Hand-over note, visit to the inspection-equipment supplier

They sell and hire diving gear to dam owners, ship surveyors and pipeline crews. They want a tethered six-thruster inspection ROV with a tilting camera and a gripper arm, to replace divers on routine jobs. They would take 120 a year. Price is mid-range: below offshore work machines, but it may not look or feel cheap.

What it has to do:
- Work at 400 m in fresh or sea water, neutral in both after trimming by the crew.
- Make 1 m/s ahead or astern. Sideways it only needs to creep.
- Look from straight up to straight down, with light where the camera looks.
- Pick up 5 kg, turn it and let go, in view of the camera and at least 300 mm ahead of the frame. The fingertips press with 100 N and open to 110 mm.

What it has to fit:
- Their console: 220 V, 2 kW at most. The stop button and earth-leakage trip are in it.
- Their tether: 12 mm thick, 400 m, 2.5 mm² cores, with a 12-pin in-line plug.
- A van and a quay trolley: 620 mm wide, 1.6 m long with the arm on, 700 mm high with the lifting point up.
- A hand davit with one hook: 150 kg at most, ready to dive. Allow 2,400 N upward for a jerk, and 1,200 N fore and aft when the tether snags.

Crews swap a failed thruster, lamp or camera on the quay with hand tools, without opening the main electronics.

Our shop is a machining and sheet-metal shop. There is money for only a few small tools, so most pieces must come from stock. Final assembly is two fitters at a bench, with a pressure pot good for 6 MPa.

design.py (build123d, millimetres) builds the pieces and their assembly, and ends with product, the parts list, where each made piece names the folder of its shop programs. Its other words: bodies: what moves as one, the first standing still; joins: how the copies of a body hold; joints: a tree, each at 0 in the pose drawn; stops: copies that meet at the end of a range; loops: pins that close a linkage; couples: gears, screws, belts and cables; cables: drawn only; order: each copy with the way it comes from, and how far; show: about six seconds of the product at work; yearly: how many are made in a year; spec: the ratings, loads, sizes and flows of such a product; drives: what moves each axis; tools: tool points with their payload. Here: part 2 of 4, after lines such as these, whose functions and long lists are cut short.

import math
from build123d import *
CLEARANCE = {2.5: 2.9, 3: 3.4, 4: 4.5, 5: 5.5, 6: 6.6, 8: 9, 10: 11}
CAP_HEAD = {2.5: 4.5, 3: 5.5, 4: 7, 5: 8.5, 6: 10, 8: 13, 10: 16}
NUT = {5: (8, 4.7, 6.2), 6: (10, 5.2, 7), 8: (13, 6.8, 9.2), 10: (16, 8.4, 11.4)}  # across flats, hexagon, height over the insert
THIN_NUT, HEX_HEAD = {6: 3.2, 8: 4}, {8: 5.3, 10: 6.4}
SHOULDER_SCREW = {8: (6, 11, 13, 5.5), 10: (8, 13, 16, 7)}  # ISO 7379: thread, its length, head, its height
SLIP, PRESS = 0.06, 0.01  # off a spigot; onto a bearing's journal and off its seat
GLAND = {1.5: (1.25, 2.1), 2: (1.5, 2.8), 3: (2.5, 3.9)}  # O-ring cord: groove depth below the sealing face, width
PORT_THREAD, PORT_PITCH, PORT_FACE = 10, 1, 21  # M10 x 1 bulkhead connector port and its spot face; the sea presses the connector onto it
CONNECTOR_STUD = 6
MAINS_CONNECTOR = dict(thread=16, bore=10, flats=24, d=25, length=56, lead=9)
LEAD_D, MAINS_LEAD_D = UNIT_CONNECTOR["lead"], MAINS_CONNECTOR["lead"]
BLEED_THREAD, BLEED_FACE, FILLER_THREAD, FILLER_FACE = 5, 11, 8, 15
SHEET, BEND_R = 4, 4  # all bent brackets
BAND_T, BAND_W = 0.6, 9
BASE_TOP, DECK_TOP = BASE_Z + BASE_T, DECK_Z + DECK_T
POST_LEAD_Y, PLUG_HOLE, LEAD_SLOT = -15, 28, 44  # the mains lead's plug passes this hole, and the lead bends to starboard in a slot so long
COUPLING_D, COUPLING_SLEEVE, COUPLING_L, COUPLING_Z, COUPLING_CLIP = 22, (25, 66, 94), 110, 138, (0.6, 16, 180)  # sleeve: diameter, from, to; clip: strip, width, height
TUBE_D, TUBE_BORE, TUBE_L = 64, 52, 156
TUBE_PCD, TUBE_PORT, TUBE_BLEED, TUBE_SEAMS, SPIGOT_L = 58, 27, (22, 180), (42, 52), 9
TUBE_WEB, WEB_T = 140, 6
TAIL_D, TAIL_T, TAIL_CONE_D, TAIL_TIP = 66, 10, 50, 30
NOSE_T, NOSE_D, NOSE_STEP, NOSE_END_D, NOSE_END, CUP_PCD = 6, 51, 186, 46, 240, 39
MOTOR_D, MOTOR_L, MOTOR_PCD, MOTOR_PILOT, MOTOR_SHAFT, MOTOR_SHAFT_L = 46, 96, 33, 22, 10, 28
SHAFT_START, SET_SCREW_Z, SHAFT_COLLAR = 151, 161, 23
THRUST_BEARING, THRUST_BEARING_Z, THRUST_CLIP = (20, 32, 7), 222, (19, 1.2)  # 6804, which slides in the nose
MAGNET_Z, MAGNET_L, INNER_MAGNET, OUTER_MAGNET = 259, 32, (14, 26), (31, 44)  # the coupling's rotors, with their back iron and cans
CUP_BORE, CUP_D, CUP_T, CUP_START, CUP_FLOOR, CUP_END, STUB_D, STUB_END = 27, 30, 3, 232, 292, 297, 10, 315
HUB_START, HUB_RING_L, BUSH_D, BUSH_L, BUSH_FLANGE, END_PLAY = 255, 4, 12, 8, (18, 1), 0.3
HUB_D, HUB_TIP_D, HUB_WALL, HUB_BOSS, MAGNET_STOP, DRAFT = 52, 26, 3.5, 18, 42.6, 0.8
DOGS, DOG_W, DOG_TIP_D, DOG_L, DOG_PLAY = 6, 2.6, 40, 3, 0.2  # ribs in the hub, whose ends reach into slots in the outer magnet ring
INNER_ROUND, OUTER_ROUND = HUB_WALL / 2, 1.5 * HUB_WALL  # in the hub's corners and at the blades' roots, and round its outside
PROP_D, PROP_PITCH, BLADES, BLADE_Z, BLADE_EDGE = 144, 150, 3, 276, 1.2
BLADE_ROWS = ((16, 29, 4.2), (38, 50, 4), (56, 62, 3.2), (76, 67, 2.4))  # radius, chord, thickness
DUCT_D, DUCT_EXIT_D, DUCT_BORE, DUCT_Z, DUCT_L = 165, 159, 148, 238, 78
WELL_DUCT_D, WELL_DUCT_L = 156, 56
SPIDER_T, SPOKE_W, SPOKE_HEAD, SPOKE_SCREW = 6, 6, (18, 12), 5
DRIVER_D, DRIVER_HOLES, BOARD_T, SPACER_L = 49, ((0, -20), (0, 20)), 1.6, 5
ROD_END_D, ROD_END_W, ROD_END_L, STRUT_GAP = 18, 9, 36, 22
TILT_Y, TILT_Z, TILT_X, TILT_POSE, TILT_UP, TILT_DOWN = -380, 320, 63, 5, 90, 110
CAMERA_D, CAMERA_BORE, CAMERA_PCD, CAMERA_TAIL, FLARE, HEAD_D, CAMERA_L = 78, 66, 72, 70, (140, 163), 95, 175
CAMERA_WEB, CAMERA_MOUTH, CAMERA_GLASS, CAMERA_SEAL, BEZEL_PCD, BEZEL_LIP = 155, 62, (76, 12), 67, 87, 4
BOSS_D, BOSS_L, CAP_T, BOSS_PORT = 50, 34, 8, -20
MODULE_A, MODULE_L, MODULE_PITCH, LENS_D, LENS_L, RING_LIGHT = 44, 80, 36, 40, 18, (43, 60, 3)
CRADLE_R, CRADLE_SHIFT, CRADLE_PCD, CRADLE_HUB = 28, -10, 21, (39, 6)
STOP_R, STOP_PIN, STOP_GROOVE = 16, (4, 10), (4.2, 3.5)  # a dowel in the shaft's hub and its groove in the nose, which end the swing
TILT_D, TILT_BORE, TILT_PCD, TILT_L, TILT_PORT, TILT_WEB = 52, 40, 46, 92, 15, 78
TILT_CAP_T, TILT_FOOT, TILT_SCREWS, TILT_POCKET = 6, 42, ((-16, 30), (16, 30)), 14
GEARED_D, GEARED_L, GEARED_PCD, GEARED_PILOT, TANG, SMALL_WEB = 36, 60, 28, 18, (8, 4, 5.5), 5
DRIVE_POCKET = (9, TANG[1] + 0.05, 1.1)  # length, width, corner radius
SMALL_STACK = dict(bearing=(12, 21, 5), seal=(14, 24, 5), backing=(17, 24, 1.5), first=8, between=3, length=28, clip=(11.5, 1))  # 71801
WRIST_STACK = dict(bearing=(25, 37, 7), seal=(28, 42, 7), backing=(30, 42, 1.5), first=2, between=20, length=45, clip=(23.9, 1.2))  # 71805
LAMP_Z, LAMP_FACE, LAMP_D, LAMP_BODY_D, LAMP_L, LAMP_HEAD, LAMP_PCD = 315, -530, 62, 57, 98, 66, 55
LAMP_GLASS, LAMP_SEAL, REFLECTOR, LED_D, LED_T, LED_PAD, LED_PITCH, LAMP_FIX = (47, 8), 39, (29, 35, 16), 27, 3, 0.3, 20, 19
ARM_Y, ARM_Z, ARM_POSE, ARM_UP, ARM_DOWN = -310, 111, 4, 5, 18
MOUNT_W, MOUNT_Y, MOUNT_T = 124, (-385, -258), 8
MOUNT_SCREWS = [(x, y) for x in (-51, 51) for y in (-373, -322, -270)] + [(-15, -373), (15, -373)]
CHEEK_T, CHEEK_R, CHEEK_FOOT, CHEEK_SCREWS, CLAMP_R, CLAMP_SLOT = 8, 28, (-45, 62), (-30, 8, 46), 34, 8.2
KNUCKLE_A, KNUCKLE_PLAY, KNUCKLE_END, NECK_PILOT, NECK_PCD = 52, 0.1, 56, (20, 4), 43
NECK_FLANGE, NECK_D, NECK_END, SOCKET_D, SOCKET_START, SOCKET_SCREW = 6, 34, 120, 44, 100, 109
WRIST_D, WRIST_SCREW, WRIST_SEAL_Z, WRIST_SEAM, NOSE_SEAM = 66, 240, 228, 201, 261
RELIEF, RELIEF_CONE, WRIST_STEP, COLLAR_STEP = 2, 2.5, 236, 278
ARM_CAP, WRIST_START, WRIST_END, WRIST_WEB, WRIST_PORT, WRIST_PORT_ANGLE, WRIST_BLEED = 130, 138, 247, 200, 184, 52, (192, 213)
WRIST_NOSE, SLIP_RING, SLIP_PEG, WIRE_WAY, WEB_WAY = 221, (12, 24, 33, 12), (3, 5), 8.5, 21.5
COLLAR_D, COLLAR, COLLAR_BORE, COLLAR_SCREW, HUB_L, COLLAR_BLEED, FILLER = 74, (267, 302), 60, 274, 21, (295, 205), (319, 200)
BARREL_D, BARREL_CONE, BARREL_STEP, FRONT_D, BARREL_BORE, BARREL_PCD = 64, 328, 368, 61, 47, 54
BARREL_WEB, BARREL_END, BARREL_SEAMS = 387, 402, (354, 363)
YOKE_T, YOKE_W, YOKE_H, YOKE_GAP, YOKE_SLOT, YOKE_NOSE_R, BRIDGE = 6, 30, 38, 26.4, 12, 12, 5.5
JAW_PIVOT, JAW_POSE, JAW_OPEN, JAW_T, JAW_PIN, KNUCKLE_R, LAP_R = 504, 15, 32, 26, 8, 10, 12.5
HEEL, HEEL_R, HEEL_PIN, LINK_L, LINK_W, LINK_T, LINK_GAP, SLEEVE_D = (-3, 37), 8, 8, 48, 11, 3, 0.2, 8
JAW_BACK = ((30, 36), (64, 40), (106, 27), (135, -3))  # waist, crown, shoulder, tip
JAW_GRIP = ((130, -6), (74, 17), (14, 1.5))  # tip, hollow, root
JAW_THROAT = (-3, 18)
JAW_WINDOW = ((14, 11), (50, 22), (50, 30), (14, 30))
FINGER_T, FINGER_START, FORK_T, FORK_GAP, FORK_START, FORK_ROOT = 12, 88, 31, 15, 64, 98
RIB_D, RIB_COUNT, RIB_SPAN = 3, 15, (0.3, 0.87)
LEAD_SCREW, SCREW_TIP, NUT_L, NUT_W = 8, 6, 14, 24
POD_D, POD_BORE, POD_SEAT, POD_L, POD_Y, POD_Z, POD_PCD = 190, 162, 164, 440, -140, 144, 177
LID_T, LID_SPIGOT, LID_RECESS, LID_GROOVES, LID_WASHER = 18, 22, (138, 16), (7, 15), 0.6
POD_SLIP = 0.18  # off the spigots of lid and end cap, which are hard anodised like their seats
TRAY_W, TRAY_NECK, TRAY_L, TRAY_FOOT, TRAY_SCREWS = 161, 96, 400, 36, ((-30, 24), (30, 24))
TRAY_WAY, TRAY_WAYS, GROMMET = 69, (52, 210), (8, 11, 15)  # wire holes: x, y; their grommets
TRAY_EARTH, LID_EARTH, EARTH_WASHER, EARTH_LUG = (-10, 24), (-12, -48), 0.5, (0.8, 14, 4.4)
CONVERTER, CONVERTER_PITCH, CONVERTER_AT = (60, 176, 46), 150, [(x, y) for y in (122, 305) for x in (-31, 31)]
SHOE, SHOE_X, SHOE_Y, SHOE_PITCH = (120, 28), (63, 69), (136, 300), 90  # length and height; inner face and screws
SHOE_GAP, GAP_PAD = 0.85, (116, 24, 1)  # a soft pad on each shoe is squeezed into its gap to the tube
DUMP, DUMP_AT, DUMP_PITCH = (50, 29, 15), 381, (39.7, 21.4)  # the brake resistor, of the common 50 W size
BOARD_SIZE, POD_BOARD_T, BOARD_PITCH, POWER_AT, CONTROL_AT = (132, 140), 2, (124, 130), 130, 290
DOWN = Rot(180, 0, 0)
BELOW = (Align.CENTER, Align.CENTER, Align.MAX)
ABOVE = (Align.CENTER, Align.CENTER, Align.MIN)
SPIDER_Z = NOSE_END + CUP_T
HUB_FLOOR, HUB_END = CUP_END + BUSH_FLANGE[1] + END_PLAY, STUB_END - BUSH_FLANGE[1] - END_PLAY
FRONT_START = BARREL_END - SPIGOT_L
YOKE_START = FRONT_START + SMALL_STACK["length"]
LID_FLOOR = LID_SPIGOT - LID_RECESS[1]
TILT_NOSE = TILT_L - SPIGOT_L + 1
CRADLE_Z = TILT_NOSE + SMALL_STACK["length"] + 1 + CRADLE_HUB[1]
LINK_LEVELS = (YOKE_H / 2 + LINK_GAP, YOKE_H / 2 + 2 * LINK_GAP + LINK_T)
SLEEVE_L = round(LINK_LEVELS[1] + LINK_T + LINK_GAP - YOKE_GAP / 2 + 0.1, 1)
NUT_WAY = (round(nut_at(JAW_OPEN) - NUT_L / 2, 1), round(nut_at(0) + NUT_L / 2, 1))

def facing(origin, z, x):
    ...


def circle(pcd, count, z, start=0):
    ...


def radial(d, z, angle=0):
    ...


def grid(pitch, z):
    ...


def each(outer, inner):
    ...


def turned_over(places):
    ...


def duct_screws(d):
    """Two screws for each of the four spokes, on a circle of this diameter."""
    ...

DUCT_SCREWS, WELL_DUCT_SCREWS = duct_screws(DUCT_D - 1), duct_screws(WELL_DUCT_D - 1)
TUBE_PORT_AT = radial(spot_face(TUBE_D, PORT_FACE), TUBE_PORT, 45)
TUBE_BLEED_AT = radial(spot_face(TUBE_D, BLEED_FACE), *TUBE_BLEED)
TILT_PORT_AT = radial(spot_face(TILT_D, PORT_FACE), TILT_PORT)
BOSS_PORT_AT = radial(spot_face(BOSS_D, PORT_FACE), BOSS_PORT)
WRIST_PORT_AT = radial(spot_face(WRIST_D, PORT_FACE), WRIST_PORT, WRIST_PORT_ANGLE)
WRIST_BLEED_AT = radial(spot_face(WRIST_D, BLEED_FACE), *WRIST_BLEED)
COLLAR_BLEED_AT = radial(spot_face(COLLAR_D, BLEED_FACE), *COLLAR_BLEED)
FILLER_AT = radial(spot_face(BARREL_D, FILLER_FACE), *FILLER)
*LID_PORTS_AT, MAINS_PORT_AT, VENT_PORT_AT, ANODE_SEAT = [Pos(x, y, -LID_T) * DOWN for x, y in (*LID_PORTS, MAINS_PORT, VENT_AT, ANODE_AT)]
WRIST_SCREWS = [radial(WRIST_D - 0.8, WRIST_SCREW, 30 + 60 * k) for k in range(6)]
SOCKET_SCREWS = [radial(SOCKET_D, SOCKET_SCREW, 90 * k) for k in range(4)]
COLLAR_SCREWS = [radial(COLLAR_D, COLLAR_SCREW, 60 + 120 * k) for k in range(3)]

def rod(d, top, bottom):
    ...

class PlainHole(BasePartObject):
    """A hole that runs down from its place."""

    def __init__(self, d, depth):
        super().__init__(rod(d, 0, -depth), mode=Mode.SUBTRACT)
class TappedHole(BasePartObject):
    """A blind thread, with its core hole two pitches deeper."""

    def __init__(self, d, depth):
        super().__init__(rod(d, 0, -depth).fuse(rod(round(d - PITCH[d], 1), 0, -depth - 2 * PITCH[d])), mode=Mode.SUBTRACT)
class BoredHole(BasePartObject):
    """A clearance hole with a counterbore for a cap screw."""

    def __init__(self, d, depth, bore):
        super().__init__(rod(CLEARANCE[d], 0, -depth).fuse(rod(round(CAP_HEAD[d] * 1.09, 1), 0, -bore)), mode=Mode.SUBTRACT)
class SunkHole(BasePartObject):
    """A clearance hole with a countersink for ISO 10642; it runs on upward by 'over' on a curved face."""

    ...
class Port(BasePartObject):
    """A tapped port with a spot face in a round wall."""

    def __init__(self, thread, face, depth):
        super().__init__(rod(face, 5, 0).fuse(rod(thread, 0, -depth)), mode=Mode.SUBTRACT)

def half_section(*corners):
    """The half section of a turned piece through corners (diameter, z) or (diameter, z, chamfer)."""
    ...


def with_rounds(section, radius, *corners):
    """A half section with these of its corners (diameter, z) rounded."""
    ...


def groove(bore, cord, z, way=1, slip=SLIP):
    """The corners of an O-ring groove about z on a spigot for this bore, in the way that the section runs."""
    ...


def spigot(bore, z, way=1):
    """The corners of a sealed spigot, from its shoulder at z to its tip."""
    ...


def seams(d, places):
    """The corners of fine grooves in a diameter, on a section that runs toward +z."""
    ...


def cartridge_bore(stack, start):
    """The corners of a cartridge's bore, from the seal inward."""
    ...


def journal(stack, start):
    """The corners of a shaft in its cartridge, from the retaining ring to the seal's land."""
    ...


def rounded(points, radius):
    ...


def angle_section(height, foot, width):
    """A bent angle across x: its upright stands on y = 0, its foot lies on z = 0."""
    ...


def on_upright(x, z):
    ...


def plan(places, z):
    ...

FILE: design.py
# ---------------------------------------------------------------- thruster
def make_thruster_tube():
    front = TUBE_WEB + WEB_T
    with BuildPart() as tube:
        revolve(half_section((TUBE_BORE, 0, 0.6), (TUBE_D, 0, 0.4), *seams(TUBE_D, TUBE_SEAMS), (TUBE_D, TUBE_L, 0.4), (TUBE_BORE, TUBE_L, 0.6),
                             (TUBE_BORE, front), (MOTOR_PILOT, front), (MOTOR_PILOT, TUBE_WEB), (TUBE_BORE, TUBE_WEB)), Axis.Z)
        with Locations(turned_over(circle(TUBE_PCD, 4, 0, 45)) + circle(TUBE_PCD, 4, TUBE_L, 45)):
            TappedHole(3, 8)
        with Locations(circle(MOTOR_PCD, 4, front, 45)):
            PlainHole(CLEARANCE[4], WEB_T)
        with Locations(TUBE_PORT_AT):
            Port(PORT_THREAD, PORT_FACE, 8)
        with Locations(TUBE_BLEED_AT):
            Port(BLEED_THREAD, BLEED_FACE, 7)
    return tube.part


def make_tail_cap():
    with BuildPart() as cap:
        revolve(half_section((0, -TAIL_TIP), (3, -TAIL_TIP), (TAIL_CONE_D, -TAIL_T), (TAIL_D, -TAIL_T, 1), (TAIL_D, 0, 0.4), *spigot(TUBE_BORE, 0), (0, SPIGOT_L - 0.5)), Axis.Z)
        with Locations(turned_over(circle(TUBE_PCD, 4, -TAIL_T, 45))):
            PlainHole(CLEARANCE[3], TAIL_T)
        with Locations([(x, y, SPIGOT_L - 0.5) for x, y in DRIVER_HOLES]):
            TappedHole(3, 7)
    return cap.part


def make_thruster_nose():
    seat, flange, inner = THRUST_BEARING[1], TUBE_L + NOSE_T, TUBE_L - SPIGOT_L + 0.5
    with BuildPart() as nose:
        revolve(half_section((42, inner), *spigot(TUBE_BORE, TUBE_L, -1)[::-1], (TUBE_D, TUBE_L, 0.4), (TUBE_D, flange, 0.6), (NOSE_D, flange), (NOSE_D, NOSE_STEP),
                             (NOSE_END_D, NOSE_END - 10), (NOSE_END_D, NOSE_END, 0.4), (seat, NOSE_END, 0.5), (seat, NOSE_STEP + 8), (42, NOSE_STEP - 10)), Axis.Z)
        with Locations(circle(TUBE_PCD, 4, flange, 45)):
            PlainHole(CLEARANCE[3], NOSE_T)
        with Locations(circle(CUP_PCD, 4, NOSE_END)):
            TappedHole(3, 9)
    return nose.part


def make_drive_shaft():
    d, (root, clip), ring, end = THRUST_BEARING[0], THRUST_CLIP, THRUST_BEARING_Z + THRUST_BEARING[2], MAGNET_Z + MAGNET_L
    with BuildPart() as shaft:
        revolve(half_section((MOTOR_SHAFT, SHAFT_START, 0.4), (SHAFT_COLLAR, SHAFT_START, 0.5), (SHAFT_COLLAR, THRUST_BEARING_Z), (d + PRESS, THRUST_BEARING_Z),
                             (d + PRESS, ring), (root, ring), (root, ring + clip + 0.1), (d + PRESS, ring + clip + 0.1), (d + PRESS, ring + 3), (d - 0.1, ring + 4),
                             (d - 0.1, MAGNET_Z, 0.4), (INNER_MAGNET[0] - 0.1, MAGNET_Z), (INNER_MAGNET[0] - 0.1, end, 0.5), (0, end), (0, SHAFT_START + 20), (MOTOR_SHAFT, SHAFT_START + 20)), Axis.Z)
        with Locations(radial(SHAFT_COLLAR, SET_SCREW_Z)):
            PlainHole(5, SHAFT_COLLAR / 2)
    return shaft.part


CUP_SEAL_Z = (CUP_START + NOSE_END) / 2


def make_barrier_cup():
    seat = THRUST_BEARING[1]
    with BuildPart() as cup:
        revolve(half_section((CUP_BORE, CUP_START), (seat - SLIP, CUP_START, 0.5), *groove(seat, 1.5, CUP_SEAL_Z), (seat - SLIP, NOSE_END), (NOSE_END_D, NOSE_END),
                             (NOSE_END_D, SPIDER_Z), (CUP_D, SPIDER_Z), (CUP_D, CUP_END, 0.8), (STUB_D - SLIP, CUP_END), (STUB_D - SLIP, STUB_END, 0.4),
                             (0, STUB_END), (0, CUP_FLOOR), (CUP_BORE, CUP_FLOOR)), Axis.Z)
        with Locations(circle(CUP_PCD, 4, SPIDER_Z)):
            PlainHole(CLEARANCE[3], CUP_T)
        with Locations((0, 0, STUB_END)):
            TappedHole(5, 12)
    return cup.part


def make_duct_spider():
    reach = (DUCT_BORE - 0.1) / 2
    with BuildPart() as spider:
        with BuildSketch() as outline:
            Circle(NOSE_END_D / 2)
            with PolarLocations(0, 4, 45):
                Rectangle(reach, SPOKE_W, align=(Align.MIN, Align.CENTER))
            with PolarLocations(reach, 4, 45):
                Rectangle(2 * SPOKE_HEAD[1], SPOKE_HEAD[0])
            Circle(reach, mode=Mode.INTERSECT)
            fillet([v for v in outline.vertices() if Vector(v).length < reach - 1 and abs(abs(v.X) - abs(v.Y)) < SPOKE_W], 3.5)
            Circle(CUP_D / 2 + 0.1, mode=Mode.SUBTRACT)
        extrude(amount=SPIDER_T)
        with Locations(circle(CUP_PCD, 4, SPIDER_T)):
            PlainHole(CLEARANCE[3], SPIDER_T)
        with Locations(each([Pos(0, 0, -SPIDER_Z)], duct_screws(2 * reach))):
            TappedHole(3, 7.5)
    return spider.part


def make_duct():
    end = DUCT_Z + DUCT_L
    with BuildPart() as duct:
        revolve(half_section((DUCT_BORE + 7, DUCT_Z), (DUCT_D, DUCT_Z, 1.5), (DUCT_D, DUCT_Z + 30), (DUCT_EXIT_D, end, 0.8), (DUCT_BORE + 5, end),
                             (DUCT_BORE, end - 20), (DUCT_BORE, SPIDER_Z - 0.5)), Axis.Z)
        with Locations(DUCT_SCREWS):
            SunkHole(3, 10, 1)
    return duct.part


def make_well_duct():
    end = DUCT_Z + WELL_DUCT_L
    with BuildPart() as duct:
        revolve(half_section((DUCT_BORE, DUCT_Z, 1.5), (WELL_DUCT_D, DUCT_Z, 0.5), (WELL_DUCT_D, end, 0.5), (DUCT_BORE, end, 1.5)), Axis.Z)
        with Locations(WELL_DUCT_SCREWS):
            SunkHole(3, 6, 1)
    return duct.part


def drafted(d, length):
    """A moulded diameter, so far along the way in which it widens."""
    return round(d + 2 * length * math.tan(math.radians(DRAFT)), 2)


def chord_end(radius, chord, hand):
    """From the middle of a blade's section to its edge, at the pitch of this radius."""
    return Vector(chord / 2, 0).rotate(Axis.Z, hand * math.degrees(math.atan2(PROP_PITCH, 2 * math.pi * radius)))


def blade_section(radius, chord, thickness, hand):
    """A symmetric section, so that the blade pulls both ways; the mould parts in the middle of its edges."""
    end, land = chord_end(radius, chord, hand), Vector(0, BLADE_EDGE / 2)
    belly = end.normalized().rotate(Axis.Z, 90) * thickness / 2
    edges = [edge for s in (1, -1) for edge in (Edge.make_three_point_arc((land + end) * s, belly * s, (land - end) * s), Edge.make_line((land - end) * s, (-land - end) * s))]
    return Plane.YZ.offset(radius) * Pos(0, BLADE_Z) * Face(Wire(edges))


def blade_bed(hand):
    """The room behind a blade, which the mould's core fills."""
    sections, sole = [], HUB_START - BLADE_Z
    for radius, chord, _ in BLADE_ROWS:
        ends = [chord_end(radius, chord + 3, hand) * s for s in (1, -1)]
        feet = [(end.X + math.copysign(end.Y - sole, end.X) * math.tan(math.radians(3)), sole) for end in ends]
        sections.append(Plane.YZ.offset(radius) * Pos(0, BLADE_Z) * Face(Wire.make_polygon(ends + feet[::-1])))
    with BuildPart() as bed:
        loft(sections)
    return bed.part


def blade_roots(screw):
    """The edges in which the blades meet the hub: those of their backs, then those of their faces."""
    on_hub = lambda edge: all(abs(math.hypot((edge @ t).X, (edge @ t).Y) - HUB_D / 2) < 1 for t in (0, 0.5, 1))
    roots = screw.edges().filter_by(lambda edge: edge.length > BLADE_ROWS[0][1] and abs(edge.center().Z - BLADE_Z) < BLADE_ROWS[0][2] and on_hub(edge))
    return roots.filter_by(lambda edge: edge.center().Z < BLADE_Z), roots.filter_by(lambda edge: edge.center().Z > BLADE_Z)


def hub_dog():
    """A rib down the hub's wall, which narrows toward the mouth."""
    top, deep = HUB_FLOOR + HUB_WALL, (OUTER_MAGNET[1] + HUB_WALL - DOG_TIP_D) / 2
    with BuildPart() as dog:
        with BuildSketch():
            with Locations((DOG_TIP_D / 2, 0)):
                Rectangle(deep, DOG_W, align=(Align.MIN, Align.CENTER))
        extrude(amount=top - (MAGNET_Z + MAGNET_L - DOG_L), taper=DRAFT)
    return at(top) * DOWN * dog.part


def propeller(hand):
    """Three wide-tipped blades on a cored hub that holds the outer magnet ring and is driven by it through dogs; hand is 1 or -1."""
    seat, stop, length = OUTER_MAGNET[1] + 0.1, MAGNET_Z + MAGNET_L, HUB_FLOOR - HUB_START
    with BuildPart() as blade:
        loft([blade_section(*row, hand) for row in BLADE_ROWS])
        with Locations((0, 0, BLADE_Z)):
            Cylinder(PROP_D / 2, DUCT_L, rotation=(0, 0, 180), mode=Mode.INTERSECT)
    with BuildPart() as pad:  # behind each blade the hub's draft runs the other way
        with Locations((0, 0, HUB_START)):
            Cone(HUB_D / 2 + 0.2, drafted(HUB_D, length) / 2 + 0.2, length, rotation=(0, 0, 180), align=ABOVE)
        add(blade.part)
        fillet(blade_roots(pad)[0], INNER_ROUND)
        add(blade_bed(hand), mode=Mode.INTERSECT)
    cone = (drafted(HUB_D, -length), HUB_FLOOR), (HUB_TIP_D, HUB_END)
    hollow = (MAGNET_STOP, HUB_FLOOR), (drafted(HUB_BOSS, HUB_END - HUB_FLOOR), HUB_END - 1)
    core = half_section((0, HUB_START), (drafted(seat, stop - HUB_START) + 1, HUB_START), (drafted(seat, stop - HUB_START - 0.5), HUB_START + 0.5), (seat, stop),
                        (drafted(MAGNET_STOP, HUB_FLOOR - stop), stop), *hollow, (HUB_BOSS, HUB_FLOOR), (0, HUB_FLOOR))
    with BuildPart() as room:
        revolve(with_rounds(core, INNER_ROUND, *hollow), Axis.Z)
        with PolarLocations(0, DOGS):
            add(hub_dog(), mode=Mode.SUBTRACT)
    with BuildPart() as screw:
        revolve(with_rounds(half_section((0, HUB_START), (HUB_D, HUB_START), *cone, (0, HUB_END)), OUTER_ROUND, *cone), Axis.Z)
        with PolarLocations(0, BLADES, 60):
            add(blade.part)
        fillet(blade_roots(screw)[1], INNER_ROUND)
        with PolarLocations(0, BLADES, 60):
            add(pad.part)
        add(room.part, mode=Mode.SUBTRACT)
        with Locations((0, 0, HUB_END)):
            PlainHole(BUSH_D, HUB_END - HUB_FLOOR)
    return screw.part


def make_right_propeller():
    return propeller(1)


def make_left_propeller():
    return propeller(-1)


def make_outer_magnet_ring():
    """The coupling's wet rotor, with drive slots in the end ring of its can."""
    with BuildPart() as ring:
        add(make_ring(*OUTER_MAGNET, MAGNET_L))
        with Locations((0, 0, MAGNET_L)), PolarLocations(OUTER_MAGNET[1] / 2, DOGS):
            Box(OUTER_MAGNET[1] - DOG_TIP_D, DOG_W, DOG_L + DOG_PLAY, align=BELOW, mode=Mode.SUBTRACT)
    return ring.part


def make_hub_ring():
    d = drafted(OUTER_MAGNET[1], MAGNET_L)
    with BuildPart() as ring:
        revolve(half_section((CUP_D + 0.5, 0, 0.4), (d, 0), (d, HUB_RING_L, 0.5), (CUP_D + 0.5, HUB_RING_L)), Axis.Z)
    return ring.part


def make_thruster_driver():
    with BuildPart() as board:
        with BuildSketch():
            Circle(DRIVER_D / 2)
            with Locations(DRIVER_HOLES):
                Circle(1.6, mode=Mode.SUBTRACT)
        extrude(amount=BOARD_T)
    return board.part


# ---------------------------------------------------------------- camera, tilt drive, lamps
class FaceGroove(BasePartObject):
    """The groove of a face seal, for an O-ring of this bore and a 2 mm cord."""

    def __init__(self, bore):
        depth, width = GLAND[2]
        super().__init__(rod(bore + 2 + width, 0, -depth).cut(rod(bore + 2 - width, 0, -depth)), mode=Mode.SUBTRACT)


def make_camera_tube():
    front = CAMERA_WEB + SMALL_WEB
    with BuildPart() as tube:
        revolve(half_section((CAMERA_BORE, 0, 0.6), (CAMERA_D, 0, 0.4), (CAMERA_D, FLARE[0]), (HEAD_D, FLARE[1]), (HEAD_D, CAMERA_L, 0.5), (CAMERA_MOUTH, CAMERA_L, 0.4),
                             (CAMERA_MOUTH, front), (LENS_D + 1, front), (LENS_D + 1, CAMERA_WEB), (CAMERA_BORE, CAMERA_WEB)), Axis.Z)
        with Locations((0, 0, CAMERA_L)):
            FaceGroove(CAMERA_SEAL)
        with Locations(turned_over(circle(CAMERA_PCD, 6, 0, 30)) + circle(BEZEL_PCD, 8, CAMERA_L, 22.5)):
            TappedHole(3, 8)
        with Locations(grid((MODULE_PITCH, MODULE_PITCH), front) + [Pos(MODULE_A / 2 + 4, 0, front)]):
            PlainHole(CLEARANCE[3], SMALL_WEB)
    return tube.part


def make_camera_cap():
    with BuildPart() as cap:
        revolve(half_section((0, -BOSS_L), (BOSS_D, -BOSS_L, 3), (BOSS_D, -CAP_T), (CAMERA_D, -CAP_T, 1), (CAMERA_D, 0, 0.4), *spigot(CAMERA_BORE, 0),
                             (BOSS_D - 16, SPIGOT_L - 0.5), (BOSS_D - 16, 7 - BOSS_L), (0, 7 - BOSS_L)), Axis.Z)
        with Locations(turned_over(circle(CAMERA_PCD, 6, -CAP_T, 30))):
            PlainHole(CLEARANCE[3], CAP_T)
        with Locations(BOSS_PORT_AT):
            Port(PORT_THREAD, PORT_FACE, 9)
    return cap.part


def bezel(d, glass, opening, pcd, count, screw, bore):
    height = glass[1] + BEZEL_LIP
    with BuildPart() as ring:
        revolve(half_section((glass[0] + 0.2, 0, 0.4), (d, 0, 0.5), (d, height, 0.6), (opening, height, 2), (opening, glass[1]), (glass[0] + 0.2, glass[1])), Axis.Z)
        with Locations(circle(pcd, count, height, 180 / count)):
            BoredHole(screw, height, bore)
    return ring.part


def make_camera_bezel():
    return bezel(HEAD_D, CAMERA_GLASS, CAMERA_MOUTH + 6, BEZEL_PCD, 8, 3, 2)


def make_lamp_bezel():
    return bezel(LAMP_D, LAMP_GLASS, REFLECTOR[1] + 6, LAMP_PCD, 6, 2.5, 2.5)


def make_lamp_body():
    floor = LAMP_L - REFLECTOR[2]
    with BuildPart() as body:
        revolve(half_section((0, 0), (LAMP_BODY_D, 0, 1), (LAMP_BODY_D, LAMP_HEAD - 2), (LAMP_D, LAMP_HEAD), (LAMP_D, LAMP_L, 0.4), (REFLECTOR[1], LAMP_L), (REFLECTOR[0], floor), (0, floor)), Axis.Z)
        with Locations((0, 0, LAMP_L)):
            FaceGroove(LAMP_SEAL)
        with Locations(DOWN):
            PlainHole(PORT_THREAD, 10)
            PlainHole(PORT_THREAD - PORT_PITCH, floor)
        with Locations(circle(LAMP_PCD, 6, LAMP_L, 30) + circle(LED_PITCH, 2, floor)):
            TappedHole(2.5, 8)
        with Locations(turned_over(circle(2 * LAMP_FIX, 2, 0))):
            TappedHole(5, 11)
    return body.part


def make_tilt_housing():
    front = TILT_WEB + SMALL_WEB
    with BuildPart() as housing:
        revolve(half_section((TILT_BORE, 0, 0.6), (TILT_D, 0, 0.4), (TILT_D, TILT_L, 0.4), (TILT_BORE, TILT_L, 0.6), (TILT_BORE, front), (GEARED_PILOT, front),
                             (GEARED_PILOT, TILT_WEB), (TILT_BORE, TILT_WEB)), Axis.Z)
        with Locations(turned_over(circle(TILT_PCD, 4, 0, 45)) + circle(TILT_PCD, 4, TILT_L, 45)):
            TappedHole(3, 9)
        with Locations(circle(GEARED_PCD, 4, front, 45)):
            SunkHole(3, SMALL_WEB)
        with Locations(TILT_PORT_AT):
            Port(PORT_THREAD, PORT_FACE, 8)
    return housing.part


def make_tilt_cap():
    with BuildPart() as cap:
        revolve(half_section((0, -TILT_CAP_T), (TILT_D, -TILT_CAP_T, 0.5), (TILT_D, 0, 0.4), *spigot(TILT_BORE, 0), (0, SPIGOT_L - 0.5)), Axis.Z)
        with Locations(circle(TILT_PCD, 4, 0, 45)):
            PlainHole(CLEARANCE[3], TILT_CAP_T)
    return cap.part


def bearing_cap(d, bore, start, shoulder, seal_z, stack, step=None, grooved=()):
    """The section of a sealed end cap that carries a shaft in two ball bearings behind a rotary seal; it begins at start, is wider from step on and seats at shoulder."""
    collar = [(bore - SLIP, step), (bore + RELIEF - SLIP, step, 0.4), (bore + RELIEF - SLIP, shoulder)] if step else [(bore - SLIP, shoulder)]
    return half_section((bore - SLIP, start, 0.6), *groove(bore, 2, seal_z), *collar, (d, shoulder, 0.5), *seams(d, grooved), (d, start + stack["length"], 0.5), *cartridge_bore(stack, start))


def stop_groove():
    return SlotArc(Edge.make_circle(STOP_R, start_angle=-TILT_DOWN, end_angle=TILT_UP), STOP_GROOVE[0], mode=Mode.PRIVATE)


def make_tilt_nose():
    face = TILT_NOSE + SMALL_STACK["length"]
    with BuildPart() as nose:
        revolve(bearing_cap(TILT_D, TILT_BORE, TILT_NOSE, TILT_L, TILT_L - SPIGOT_L / 2 + 1, SMALL_STACK), Axis.Z)
        with Locations(circle(TILT_PCD, 4, face, 45)):
            PlainHole(CLEARANCE[3], face - TILT_L)
        with BuildSketch(Plane.XY.offset(face)):
            add(stop_groove())
        extrude(amount=-STOP_GROOVE[1], mode=Mode.SUBTRACT)
    return nose.part


class DrivePocket(BasePartObject):
    """The pocket in a shaft's end that takes the gearmotor's tang."""

    def __init__(self):
        outline = Face.make_rect(*DRIVE_POCKET[:2])
        super().__init__(Solid.extrude(outline.fillet_2d(DRIVE_POCKET[2], outline.vertices()), (0, 0, TANG[2])), mode=Mode.SUBTRACT)


def make_tilt_shaft():
    hub, d = CRADLE_Z - CRADLE_HUB[1], SMALL_STACK["bearing"][0] + PRESS
    with BuildPart() as shaft:
        revolve(half_section((0, TILT_NOSE), (d, TILT_NOSE, 0.5), *journal(SMALL_STACK, TILT_NOSE), (SMALL_STACK["seal"][0], hub), (CRADLE_HUB[0], hub, 0.4),
                             (CRADLE_HUB[0], CRADLE_Z, 0.4), (0, CRADLE_Z)), Axis.Z)
        with Locations((0, 0, TILT_NOSE)):
            DrivePocket()
        with Locations(circle(CRADLE_PCD, 4, CRADLE_Z, 45)):
            PlainHole(4, CRADLE_HUB[1])
        with Locations((STOP_R, 0, CRADLE_Z)):
            PlainHole(STOP_PIN[0] - PRESS, CRADLE_HUB[1])
    return shaft.part


# ---------------------------------------------------------------- arm
def make_mount_plate():
    with BuildPart() as plate:
        with BuildSketch():
            with Locations((0, sum(MOUNT_Y) / 2)):
                RectangleRounded(MOUNT_W, MOUNT_Y[1] - MOUNT_Y[0], 5)
        extrude(amount=MOUNT_T)
        with Locations([(x, y, MOUNT_T) for x, y in MOUNT_SCREWS]):
            PlainHole(CLEARANCE[6], MOUNT_T)
        with Locations(CHEEK_FIXING):
            SunkHole(5, MOUNT_T)
    return plate.part


CHEEK_FIXING = [Pos(s * (KNUCKLE_A + CHEEK_T) / 2, ARM_Y - along, 0) * DOWN for s in (-1, 1) for along in CHEEK_SCREWS]


def make_mount_cheek():
    sole = BASE_TOP + MOUNT_T - ARM_Z
    with BuildPart() as cheek:
        with BuildSketch() as outline:
            Polygon((CHEEK_FOOT[0], sole), (CHEEK_FOOT[1], sole), (CHEEK_FOOT[1], sole + 14), (CLAMP_R + 16, -CHEEK_R), (CLAMP_R + 16, CHEEK_R),
                    (-CHEEK_R + 4, CHEEK_R), (CHEEK_FOOT[0], sole + 14), align=None)
            fillet(outline.vertices().group_by(Axis.Y)[-1], 20)
            SlotArc(Edge.make_circle(CLAMP_R, start_angle=-ARM_DOWN, end_angle=ARM_UP), CLAMP_SLOT, mode=Mode.SUBTRACT)
        extrude(amount=CHEEK_T)
        with Locations((0, 0, CHEEK_T)):
            PlainHole(10.1, CHEEK_T)
        with Locations([facing((along, sole, CHEEK_T / 2), (0, -1, 0), (1, 0, 0)) for along in CHEEK_SCREWS]):
            TappedHole(5, 14)
    return cheek.part


def make_arm_knuckle():
    half = KNUCKLE_A / 2
    with BuildPart() as knuckle:
        with BuildSketch(Plane.YZ):
            Circle(half)
            Rectangle(KNUCKLE_A, KNUCKLE_END, align=(Align.CENTER, Align.MIN))
        extrude(amount=half - KNUCKLE_PLAY / 2, both=True)
        for d, z in ((10.1, 0), (CLAMP_SLOT, CLAMP_R)):
            with Locations(radial(KNUCKLE_A, z)):
                PlainHole(d, KNUCKLE_A)
        with Locations((0, 0, KNUCKLE_END)):
            PlainHole(NECK_PILOT[0], NECK_PILOT[1] + 1)
        with Locations(circle(NECK_PCD, 6, KNUCKLE_END, 30)):
            TappedHole(4, 12)
    return knuckle.part


def make_arm_neck():
    flange, (pilot, deep) = KNUCKLE_END + NECK_FLANGE, NECK_PILOT
    with BuildPart() as neck:
        revolve(half_section((0, KNUCKLE_END - deep), (pilot - SLIP, KNUCKLE_END - deep, 0.5), (pilot - SLIP, KNUCKLE_END), (KNUCKLE_A, KNUCKLE_END, 0.4), (KNUCKLE_A, flange, 0.5),
                             (NECK_D - SLIP, flange), (NECK_D - SLIP, NECK_END, 1), (0, NECK_END)), Axis.Z)
        with Locations(circle(NECK_PCD, 6, flange, 30)):
            PlainHole(CLEARANCE[4], NECK_FLANGE)
        with Locations([p * Pos(0, 0, (NECK_D - SOCKET_D) / 2) for p in SOCKET_SCREWS]):
            TappedHole(5, 9)
    return neck.part


def make_arm_cap():
    with BuildPart() as cap:
        revolve(half_section((0, NECK_END), (NECK_D, NECK_END), (NECK_D, SOCKET_START, 0.6), (SOCKET_D, SOCKET_START, 0.8), (SOCKET_D, NECK_END - 2), (NOSE_D, ARM_CAP - 2),
                             (NOSE_D, ARM_CAP), (WRIST_D, ARM_CAP, 1), (WRIST_D, WRIST_START, 0.4), *spigot(TUBE_BORE, WRIST_START),
                             (42, WRIST_START + SPIGOT_L - 0.5), (42, ARM_CAP + 2), (0, ARM_CAP + 2)), Axis.Z)
        with Locations(turned_over(circle(TUBE_PCD, 6, ARM_CAP, 30))):
            PlainHole(CLEARANCE[3], WRIST_START - ARM_CAP)
        with Locations(SOCKET_SCREWS):
            PlainHole(5.2, 7)
    return cap.part


def make_wrist_housing():
    front = WRIST_WEB + SMALL_WEB
    with BuildPart() as housing:
        revolve(half_section((TUBE_BORE, WRIST_START, 0.6), (WRIST_D, WRIST_START, 0.5), *seams(WRIST_D, [WRIST_SEAM]), (WRIST_D, WRIST_END, 0.5),
                             (TUBE_BORE + RELIEF, WRIST_END, 0.6), (TUBE_BORE + RELIEF, WRIST_STEP), (TUBE_BORE, WRIST_STEP - RELIEF_CONE), (TUBE_BORE, front),
                             (GEARED_PILOT, front), (GEARED_PILOT, WRIST_WEB), (TUBE_BORE, WRIST_WEB)), Axis.Z)
        with Locations(turned_over(circle(TUBE_PCD, 6, WRIST_START, 30))):
            TappedHole(3, 10)
        with Locations(WRIST_SCREWS):
            SunkHole(4, 8, 0.6)
        with Locations(circle(GEARED_PCD, 4, front, 45)):
            SunkHole(3, SMALL_WEB)
        with Locations((0, WEB_WAY, front)):
            PlainHole(5.5, SMALL_WEB)  # way for the slip ring's wires
        with Locations(circle(GEARED_PCD, 2, front)):
            PlainHole(SLIP_PEG[0] + 0.2, SMALL_WEB)  # for the pegs that keep the slip ring's case from turning
        with Locations(WRIST_PORT_AT):
            Port(PORT_THREAD, PORT_FACE, 8)
        with Locations(WRIST_BLEED_AT):
            Port(BLEED_THREAD, BLEED_FACE, 8)
    return housing.part


def make_wrist_nose():
    with BuildPart() as nose:
        revolve(bearing_cap(WRIST_D, TUBE_BORE, WRIST_NOSE, WRIST_END, WRIST_SEAL_Z, WRIST_STACK, WRIST_STEP, [NOSE_SEAM]), Axis.Z)
        with Locations([p * Pos(0, 0, (TUBE_BORE + RELIEF - WRIST_D) / 2 + 0.4) for p in WRIST_SCREWS]):
            TappedHole(4, 7.5)
    return nose.part


SPINDLE_START = WRIST_WEB + SMALL_WEB + 1
HUB_SEAL_Z = COLLAR[0] + HUB_L - 5

def make_wrist_spindle():
    d, step, end = WRIST_STACK["bearing"][0] + PRESS, WRIST_NOSE - 1.5, COLLAR[0] + HUB_L
    with BuildPart() as spindle:
        revolve(half_section((0, SPINDLE_START), (SLIP_RING[0] - SLIP, SPINDLE_START, 0.5), (SLIP_RING[0] - SLIP, step), (d, step, 0.5), *journal(WRIST_STACK, WRIST_NOSE),
                             (WRIST_STACK["seal"][0], COLLAR[0]), (COLLAR_BORE + RELIEF - SLIP, COLLAR[0], 0.4), (COLLAR_BORE + RELIEF - SLIP, COLLAR_STEP, 0.4),
                             (COLLAR_BORE - SLIP, COLLAR_STEP), *groove(COLLAR_BORE, 2, HUB_SEAL_Z), (COLLAR_BORE - SLIP, end, 0.6), (0, end)), Axis.Z)
        with Locations((0, 0, SPINDLE_START)):
            DrivePocket()
        with Locations((0, WIRE_WAY, end)):
            PlainHole(4.2, end - step)
        with Locations([p * Pos(0, 0, (COLLAR_BORE + RELIEF - COLLAR_D) / 2) for p in COLLAR_SCREWS]):
            TappedHole(5, 10)
    return spindle.part


def make_jaw_barrel():
    front, seat = BARREL_WEB + SMALL_WEB, COLLAR[0] + HUB_L
    with BuildPart() as barrel:
        revolve(half_section((COLLAR_BORE + RELIEF, COLLAR[0], 0.6), (COLLAR_D, COLLAR[0], 0.8), (COLLAR_D, COLLAR[1]), (BARREL_D, BARREL_CONE), *seams(BARREL_D, BARREL_SEAMS), (BARREL_D, BARREL_STEP),
                             (FRONT_D, BARREL_STEP + 1.5), (FRONT_D, BARREL_END, 0.5), (BARREL_BORE, BARREL_END, 0.6), (BARREL_BORE, front), (GEARED_PILOT, front),
                             (GEARED_PILOT, BARREL_WEB), (BARREL_BORE, BARREL_WEB), (BARREL_BORE, BARREL_CONE), (COLLAR_BORE - 3, COLLAR[1] + 2), (COLLAR_BORE - 3, seat), (COLLAR_BORE, seat),
                             (COLLAR_BORE, COLLAR_STEP + RELIEF_CONE), (COLLAR_BORE + RELIEF, COLLAR_STEP)), Axis.Z)
        with Locations(circle(BARREL_PCD, 6, BARREL_END)):
            TappedHole(3, 11.5)
        with Locations(circle(GEARED_PCD, 4, front, 45)):
            SunkHole(3, SMALL_WEB)
        with Locations(COLLAR_SCREWS):
            PlainHole(5.2, 9)
        with Locations(COLLAR_BLEED_AT):
            Port(BLEED_THREAD, BLEED_FACE, 10)
        with Locations(FILLER_AT):
            Port(FILLER_THREAD, FILLER_FACE, 9)
    return barrel.part


def make_barrel_nose():
    with BuildPart() as nose:
        revolve(bearing_cap(FRONT_D, BARREL_BORE, FRONT_START, BARREL_END, BARREL_END - SPIGOT_L / 2, SMALL_STACK), Axis.Z)
        with Locations(circle(BARREL_PCD, 6, YOKE_START)):
            PlainHole(CLEARANCE[3], YOKE_START - BARREL_END)
    return nose.part


THREAD_SPAN = (YOKE_START + 10, NUT_WAY[1] - 0.5)


def make_lead_screw():
    d, land, end = SMALL_STACK["bearing"][0] + PRESS, SMALL_STACK["seal"][0], NUT_WAY[1] + BRIDGE
    with BuildPart() as screw:
        revolve(half_section((0, FRONT_START), (d, FRONT_START, 0.5), *journal(SMALL_STACK, FRONT_START), (land, THREAD_SPAN[0] - 3, 0.5), (SCREW_TIP, THREAD_SPAN[0] - 3),
                             (SCREW_TIP, THREAD_SPAN[0]), (LEAD_SCREW, THREAD_SPAN[0]), (LEAD_SCREW, THREAD_SPAN[1] - 1), (SCREW_TIP - SLIP, THREAD_SPAN[1]), (SCREW_TIP - SLIP, end, 0.4), (0, end)), Axis.Z)
        with Locations((0, 0, FRONT_START)):
            DrivePocket()
    return screw.part


def make_jaw_nut():
    height = YOKE_GAP - 0.2
    with BuildPart() as nut:
        with BuildSketch(Plane.XZ) as outline:
            Rectangle(NUT_L, height)
            chamfer(outline.vertices(), 3)
        extrude(amount=NUT_W / 2, both=True)
        with Locations(radial(NUT_L, 0)):
            PlainHole(LEAD_SCREW, NUT_L)
        with Locations(Pos(0, 0, height / 2), Pos(0, 0, -height / 2) * DOWN):
            TappedHole(5, 8.8)
    return nut.part


def make_nut_sleeve():
    with BuildPart() as sleeve:
        revolve(half_section((5.2, 0), (SLEEVE_D, 0, 0.2), (SLEEVE_D, SLEEVE_L, 0.2), (5.2, SLEEVE_L)), Axis.Z)
    return sleeve.part


def make_jaw_yoke():
    flange, (back, front) = YOKE_START + YOKE_T, NUT_WAY
    with BuildPart() as yoke:
        with BuildSketch(Plane.XZ):
            Polygon((-YOKE_W / 2, flange), (YOKE_W / 2, flange), (YOKE_W / 2, front + BRIDGE), (YOKE_NOSE_R, JAW_PIVOT), (-YOKE_NOSE_R, JAW_PIVOT), (-YOKE_W / 2, front + BRIDGE), align=None)
            with Locations((0, JAW_PIVOT)):
                Circle(YOKE_NOSE_R)
            with Locations((0, (back + front) / 2)):
                RectangleRounded(YOKE_SLOT, front - back - 1, 4.5, mode=Mode.SUBTRACT)
        extrude(amount=YOKE_H / 2, both=True)
        with BuildSketch(Plane.YZ):
            with Locations((0, (back + front) / 2), (0, front + BRIDGE + (front - back) / 2)):
                RectangleRounded(YOKE_GAP, front - back, 3.2)
        extrude(amount=YOKE_W, both=True, mode=Mode.SUBTRACT)
        with Locations((0, 0, YOKE_START)):
            Cylinder(FRONT_D / 2, YOKE_T, align=ABOVE)
        with Locations(Pos(0, 0, YOKE_START) * DOWN):
            PlainHole(15, back - YOKE_START + 2)
        with Locations((0, 0, front + BRIDGE)):
            PlainHole(SCREW_TIP + 0.1, BRIDGE + 1)
        with Locations(circle(BARREL_PCD, 6, flange)):
            PlainHole(CLEARANCE[3], YOKE_T)
        with Locations(radial(YOKE_H, JAW_PIVOT, 90)):
            PlainHole(JAW_PIN + 0.05, YOKE_H)
    return yoke.part


GRIP_FACE = Edge.make_three_point_arc(*JAW_GRIP)
RIBS = [GRIP_FACE @ t + (GRIP_FACE % t).rotate(Axis.Z, 90) * 0.5 for t in (RIB_SPAN[0] + (RIB_SPAN[1] - RIB_SPAN[0]) * k / (RIB_COUNT - 1) for k in range(RIB_COUNT))]


def jaw_outline():
    """A shut jaw from above: pivot at the origin, tip toward +x."""
    waist, crown, shoulder, tip = JAW_BACK
    heel = Vector(HEEL) + Vector(0, HEEL_R).rotate(Axis.Z, -25)
    with BuildSketch() as outline:
        with BuildLine():
            Polyline(JAW_GRIP[2], (0, 0), (-KNUCKLE_R + 1, 0))
            ThreePointArc((-KNUCKLE_R + 1, 0), JAW_THROAT, (HEEL[0] - HEEL_R + 1, HEEL[1]))
            Line((HEEL[0] - HEEL_R + 1, HEEL[1]), heel)
            hollow = TangentArc(heel, waist, tangent=Vector(1, 0).rotate(Axis.Z, -25))
            TangentArc(waist, crown, tangent=hollow % 1)
            ThreePointArc(crown, shoulder, tip)
            Line(tip, JAW_GRIP[0])
            add(GRIP_FACE)
        make_face()
        Circle(KNUCKLE_R)
        with Locations(HEEL):
            Circle(HEEL_R)
        fillet([v for v in outline.vertices() if abs(Vector(v).length - KNUCKLE_R) < 0.01 and v.Y > 0.5], 3.5)
        fillet([v for v in outline.vertices() if abs((Vector(v) - HEEL).length - HEEL_R) < 0.01 and HEEL[1] - HEEL_R < v.Y < HEEL[1] - 0.5], 3.5)
        add(rounded(JAW_WINDOW, 3.5), mode=Mode.SUBTRACT)
    return outline.sketch


def jaw(thickness, cuts):
    """A jaw with its half-lapped knuckle and ribbed grip; cuts are (x from, x to, z from, z to) that shape the fingers."""
    with BuildPart() as body:
        extrude(jaw_outline(), thickness / 2, dir=(0, 0, 1), both=True)
        for x0, x1, z0, z1 in cuts:
            with Locations(((x0 + x1) / 2, 0, z0)):
                Box(x1 - x0, 120, z1 - z0, align=ABOVE, mode=Mode.SUBTRACT)
        with Locations((0, 0, 0.1)):
            PlainHole(2 * LAP_R, thickness)
        with Locations([Pos(p) * Pos(0, 0, thickness / 2) for p in RIBS]):
            PlainHole(RIB_D, thickness)
        with Locations((0, 0, thickness / 2), (*HEEL, thickness / 2)):
            PlainHole(JAW_PIN + 0.05, thickness)
    return body.part


def make_forked_jaw():
    return jaw(FORK_T, [(-20, FORK_START, JAW_T / 2, FORK_T), (-20, FORK_START, -FORK_T, -JAW_T / 2), (FORK_ROOT, 140, -FORK_GAP / 2, FORK_GAP / 2)])


def make_finger_jaw():
    return jaw(JAW_T, [(FINGER_START, 140, FINGER_T / 2, JAW_T), (FINGER_START, 140, -JAW_T, -FINGER_T / 2)])


def make_jaw_link():
    with BuildPart() as link:
        with BuildSketch():
            with Locations((LINK_L / 2, 0)):
                SlotCenterToCenter(LINK_L, LINK_W)
            Circle((SLEEVE_D + 0.05) / 2, mode=Mode.SUBTRACT)
            with Locations((LINK_L, 0)):
                Circle(4.1 / 2, mode=Mode.SUBTRACT)
        extrude(amount=LINK_T)
    return link.part


def make_heel_pin():
    length = sum(LINK_LEVELS)
    with BuildPart() as pin:
        revolve(half_section((0, 0), (HEEL_PIN, 0, 0.5), (HEEL_PIN, length, 0.5), (0, length)), Axis.Z)  # ground bar, h9
        with Locations(DOWN, Pos(0, 0, length)):
            TappedHole(4, 9)
    return pin.part


# ---------------------------------------------------------------- electronics pod
def make_pod_tube():
    seat = LID_SPIGOT + 2
    with BuildPart() as tube:
        revolve(half_section((POD_SEAT, 0, 1), (POD_D, 0, 0.8), (POD_D, POD_L, 0.8), (POD_SEAT, POD_L, 1), (POD_SEAT, POD_L - seat), (POD_BORE, POD_L - seat - 2),
                             (POD_BORE, seat + 2), (POD_SEAT, seat)), Axis.Z)
        with Locations(turned_over(circle(POD_PCD, 8, 0, 22.5)) + circle(POD_PCD, 8, POD_L, 22.5)):
            TappedHole(5, 18)
    return tube.part


def pod_end(ports, inside):
    """A flanged plug for the pod's tube with two O-rings; 'inside' are the corners of its section from the spigot's rim to the axis."""
    grooves = [corner for z in LID_GROOVES for corner in groove(POD_SEAT, 3, z, slip=POD_SLIP)]
    with BuildPart() as end:
        revolve(half_section((0, -LID_T), (POD_D, -LID_T, 1.5), (POD_D, 0, 0.5), (POD_SEAT - POD_SLIP, 0), *grooves, (POD_SEAT - POD_SLIP, LID_SPIGOT, 1), *inside), Axis.Z)
        with Locations(turned_over(circle(POD_PCD, 8, -LID_T, 22.5))):
            PlainHole(CLEARANCE[5], LID_T)
        with Locations(turned_over(circle(POD_PCD, 4, -LID_T))):
            PlainHole(5, LID_T)  # jacking threads: four of its own screws lift the flange off the tube
        for size, places in ports.items():
            with Locations(places):
                PlainHole(size, 10)
                PlainHole(size - PORT_PITCH, LID_T + LID_SPIGOT)
        with Locations(ANODE_SEAT):
            TappedHole(6, 13)
    return end.part


def make_pod_lid():
    recess = LID_RECESS[0]
    with BuildPart() as lid:
        add(pod_end({PORT_THREAD: LID_PORTS_AT, MAINS_CONNECTOR["thread"]: [MAINS_PORT_AT]}, [(recess, LID_SPIGOT, 0.5), (recess, LID_FLOOR), (0, LID_FLOOR)]))
        with Locations([(x, SHEET / 2 - down, LID_FLOOR) for x, down in TRAY_SCREWS]):
            TappedHole(6, 12)
        with Locations((*LID_EARTH, LID_FLOOR)):
            TappedHole(4, 6)
    return lid.part


def make_pod_end_cap():
    return pod_end({PORT_THREAD: [VENT_PORT_AT]}, [(0, LID_SPIGOT)])


CONVERTER_SCREWS = [Pos(x, y + s * CONVERTER_PITCH / 2, 0) for x, y in CONVERTER_AT for s in (-1, 1)]
SHOES = [Pos(0, y, SHEET) * Rot(0, 0, turn) for y in SHOE_Y for turn in (0, 180)]
SHOE_HOLES = [Pos(SHOE_X[1], s * SHOE_PITCH / 2, 0) for s in (-1, 1)]
SHOE_SCREWS = plan(each(SHOES, SHOE_HOLES), 0)
DUMP_HOLES = [Pos(s * DUMP_PITCH[0] / 2, s * DUMP_PITCH[1] / 2, 0) for s in (-1, 1)]
BOARD_POSTS = each([Pos(0, y, 0) for y in (POWER_AT, CONTROL_AT)], grid(BOARD_PITCH, 0))


def make_pod_tray():
    with BuildPart() as tray:
        extrude(angle_section(TRAY_FOOT, TRAY_L, TRAY_NECK), TRAY_NECK, dir=(1, 0, 0))
        with BuildSketch():
            with Locations((0, (TRAY_L + 30) / 2)):
                RectangleRounded(TRAY_W, TRAY_L - 30, 8)
        extrude(amount=SHEET)
        with Locations([on_upright(x, z) for x, z in TRAY_SCREWS]):
            PlainHole(CLEARANCE[6], SHEET)
        with Locations(turned_over(CONVERTER_SCREWS + SHOE_SCREWS)):
            SunkHole(4, SHEET)
        with Locations(each([Rot(0, 180, 0)], BOARD_POSTS + each([Pos(0, DUMP_AT)], DUMP_HOLES))):
            PlainHole(3, SHEET)
        with Locations([(s * TRAY_WAY, y, SHEET) for s in (-1, 1) for y in TRAY_WAYS]):
            PlainHole(GROMMET[1], SHEET)
        with Locations((*TRAY_EARTH, SHEET)):
            PlainHole(4, SHEET)
    return tray.part


def make_heat_shoe():
    """Leads the converters' heat from the tray into the tube, and props the tray there."""
    length, height = SHOE
    with BuildPart() as shoe:
        with BuildSketch(Plane.XZ):
            with Locations((0, -SHEET / 2)):
                Circle(POD_BORE / 2 - SHOE_GAP)
            with Locations((SHOE_X[0], 0)):
                Rectangle(height, height, align=(Align.MIN, Align.MIN), mode=Mode.INTERSECT)
        extrude(amount=length / 2, both=True)
        with Locations(turned_over(SHOE_HOLES)):
            TappedHole(4, 10)
    return shoe.part


def pod_board():
    with BuildPart() as board:
        with BuildSketch():
            Rectangle(*BOARD_SIZE)
            with GridLocations(*BOARD_PITCH, 2, 2):
                Circle(1.6, mode=Mode.SUBTRACT)
        extrude(amount=POD_BOARD_T)
    return board.part


def make_power_board():
    return pod_board()


def make_control_board():
    return pod_board()


# ---------------------------------------------------------------- bought parts
class Hexagon(BasePartObject):
    def __init__(self, flats, low, high, mode=Mode.ADD):
        corners = [Vector(flats / math.sqrt(3), 0, low).rotate(Axis.Z, 60 * k) for k in range(6)]
        super().__init__(Solid.extrude(Face(Wire.make_polygon(corners)), (0, 0, high - low)), mode=mode)


def make_cap_screw(d, length):
    with BuildPart() as screw:
        revolve(half_section((0, -length), (d, -length, d / 10), (d, 0), (CAP_HEAD[d], 0), (CAP_HEAD[d], d, d / 10), (0, d)), Axis.Z)
        Hexagon(0.8 * d, 0.45 * d, d, Mode.SUBTRACT)
    return screw.part


def make_sunk_screw(d, length):
    with BuildPart() as screw:
        revolve(half_section((0, -length), (d, -length, d / 10), (d, -0.62 * d), (2.24 * d, 0), (0, 0)), Axis.Z)
        Hexagon(0.64 * d, -0.44 * d, 0, Mode.SUBTRACT)
    return screw.part


def make_button_screw(d, length):
    with BuildPart() as screw:
        revolve(half_section((0, -length), (d, -length, d / 10), (d, 0), (1.9 * d, 0), (1.9 * d, 0.08 * d), (1.6 * d, 0.3 * d), (0.9 * d, 0.55 * d), (0, 0.55 * d)), Axis.Z)
        Hexagon(0.62 * d, 0.15 * d, d, Mode.SUBTRACT)
    return screw.part


def make_hex_bolt(d, length):
    with BuildPart() as bolt:
        revolve(half_section((0, -length), (d, -length, d / 10), (d, 0), (0, 0)), Axis.Z)
        Hexagon(NUT[d][0], 0, HEX_HEAD[d])
    return bolt.part


def make_set_screw(d, length):
    with BuildPart() as screw:
        revolve(half_section((0, -length), (d, -length, 0.6), (d, 0), (0, 0)), Axis.Z)
        Hexagon(d / 2, -2, 0, Mode.SUBTRACT)
    return screw.part


def make_shoulder_screw(d, length):
    """The shoulder stands on z = 0."""
    size, thread_length, head, height = SHOULDER_SCREW[d]
    top = length + height
    with BuildPart() as screw:
        revolve(half_section((0, -thread_length), (size, -thread_length, 0.4), (size, 0), (d - 0.02, 0), (d - 0.02, length), (head, length), (head, top, 0.5), (0, top)), Axis.Z)
        Hexagon(d / 2, length + 2, top, Mode.SUBTRACT)
    return screw.part


def make_lock_nut(d):
    flats, hexagon, height = NUT[d]
    with BuildPart() as nut:
        Hexagon(flats, 0, hexagon)
        Cylinder(0.46 * flats, height, align=ABOVE)
        Hole(d / 2)
    return nut.part


def make_thin_nut(d):
    with BuildPart() as nut:
        Hexagon(NUT[d][0], 0, THIN_NUT[d])
        Hole(d / 2)
    return nut.part


def make_ring(bore, outer, length):
    """Washers, spacers, windows, magnet rings and bearing rings."""
    with BuildPart() as ring:
        Cylinder(outer / 2, length, align=ABOVE)
        if bore:
            Hole(bore / 2)
    return ring.part


def make_bearing_rings(bore, outer, width):
    """The inner ring with its track, and the outer ring with shields and the row of balls."""
    section, rings = outer - bore, []
    for sizes, play, mode in (((bore, bore + 0.32 * section), 0.03, Mode.SUBTRACT), ((bore + 0.32 * section + 0.4, outer), 0, Mode.ADD)):
        with BuildPart() as ring:
            add(make_ring(*sizes, width))
            with Locations((0, 0, width / 2)):
                Torus((bore + outer) / 4, 0.14 * section + play, mode=mode)
        rings.append(ring.part)
    return rings


def make_o_ring(bore, cord):
    with BuildPart() as ring:
        Torus((bore + cord) / 2, cord / 2)
    return ring.part


def make_shaft_seal(bore, outer, width):
    # The rubber jacket is sold 0.2 over size, which makes its press fit; drawn as fitted
    with BuildPart() as seal:
        revolve(half_section((bore + 1.5, 0), (outer, 0, 0.3), (outer, width), (outer - 2.5, width), (outer - 2.5, 1.8), (bore + 3, 1.8), (bore + 3, width - 0.5),
                             (bore + 1, width - 0.5), (bore - 0.4, width - 1.5), (bore + 1, 1.8)), Axis.Z)
    return seal.part


def make_retaining_ring(root, thickness):
    with BuildPart() as ring:
        Cylinder(root / 2 + 1.6, thickness, align=BELOW)
        Hole(root / 2)
        with Locations((0, -root / 2, 0)):
            Box(2, 6, 3 * thickness, mode=Mode.SUBTRACT)
    return ring.part


def make_band_clamp(seat, axis, rail, **_):
    """A worm-drive band round a tube and the rail of its saddle; the tube's axis is z, the rail lies toward -y."""
    radius, corner = seat / 2, Vector(rail[1] / 2, rail[2] - axis)
    touch = corner.normalized().rotate(Axis.Z, math.degrees(math.acos(radius / corner.length))) * radius
    with BuildPart() as band:
        with BuildSketch():
            with BuildLine():
                Polyline((-touch.X, touch.Y), (-corner.X, corner.Y), corner, touch)
                ThreePointArc(touch, (0, radius), (-touch.X, touch.Y))
            inside = make_face(mode=Mode.PRIVATE)
            add(offset(inside, BAND_T, mode=Mode.PRIVATE))
            add(inside, mode=Mode.SUBTRACT)
        extrude(amount=BAND_W / 2, dir=(0, 0, 1), both=True)
        with Locations(Rot(0, 0, -25) * Pos(radius + 3.6, 0, 0) * Rot(-90, 0, 0)):
            Cylinder(3.4, 12)
            Hexagon(5.5, 6, 9)
    return band.part


def make_rod_end():
    with BuildPart() as end:
        Cylinder(ROD_END_D / 2, ROD_END_W - 2.5, rotation=(0, 90, 0))
        Cylinder(4.5, ROD_END_W, rotation=(0, 90, 0))
        Cylinder(3, ROD_END_L, align=ABOVE)
        Cylinder(3.05, ROD_END_W, rotation=(0, 90, 0), mode=Mode.SUBTRACT)
    return end.part


def make_connector(thread, bore, flats, d, length, lead):
    # Bulkhead socket, face seal and mated plug are drawn as one
    sleeve = 0.6 * length
    with BuildPart() as connector:
        revolve(half_section((bore, -CONNECTOR_STUD), (thread, -CONNECTOR_STUD, 0.5), (thread, 0), (d - 2.5, 0), (d - 2.5, 9), (d, 9), (d, sleeve, 1), (d - 3.5, sleeve),
                             (lead + 2.5, length), (lead + 0.2, length), (lead + 0.2, 12), (bore, 12)), Axis.Z)
        Hexagon(flats, 0, 6)
        with Locations((0, 0, 7)):
            PlainHole(bore, 8)
    return connector.part


def make_tether_coupling():
    # Both halves, each moulded onto its cable, and their locking sleeve are drawn as one
    (sleeve, start, end), mouth = COUPLING_SLEEVE, MAINS_LEAD_D + 0.2
    with BuildPart() as coupling:
        revolve(half_section((0, 10), (mouth, 10), (mouth, 0), (mouth + 3, 0), (COUPLING_D, 20), (COUPLING_D, start), (sleeve, start, 1), (sleeve, end, 1), (COUPLING_D - 4, end),
                             (mouth + 3, COUPLING_L), (mouth, COUPLING_L), (mouth, COUPLING_L - 10), (0, COUPLING_L - 10)), Axis.Z)
    return coupling.part


def make_coupling_clip():
    """A spring clip on its sole at z = 0; its arms are set 0.2 closer than the coupling that they grip."""
    (strip, width, _), grip = COUPLING_CLIP, COUPLING_D / 2 - 0.2
    with BuildPart() as clip:
        with BuildSketch(Plane.XZ):
            for inset, mode in ((0, Mode.ADD), (strip, Mode.SUBTRACT)):
                with Locations((0, -POST_LEAD_Y)):
                    Circle(grip + strip - inset, mode=mode)
                with Locations((0, inset)):
                    Rectangle(12 - 2 * inset, -POST_LEAD_Y, align=(Align.CENTER, Align.MIN), mode=mode)
            with Locations((0, -POST_LEAD_Y)):
                Rectangle(0.75 * COUPLING_D, COUPLING_D, align=(Align.CENTER, Align.MIN), mode=Mode.SUBTRACT)
        extrude(amount=width / 2, both=True)
        with Locations((0, 0, strip)):
            PlainHole(CLEARANCE[4], strip)
    return clip.part
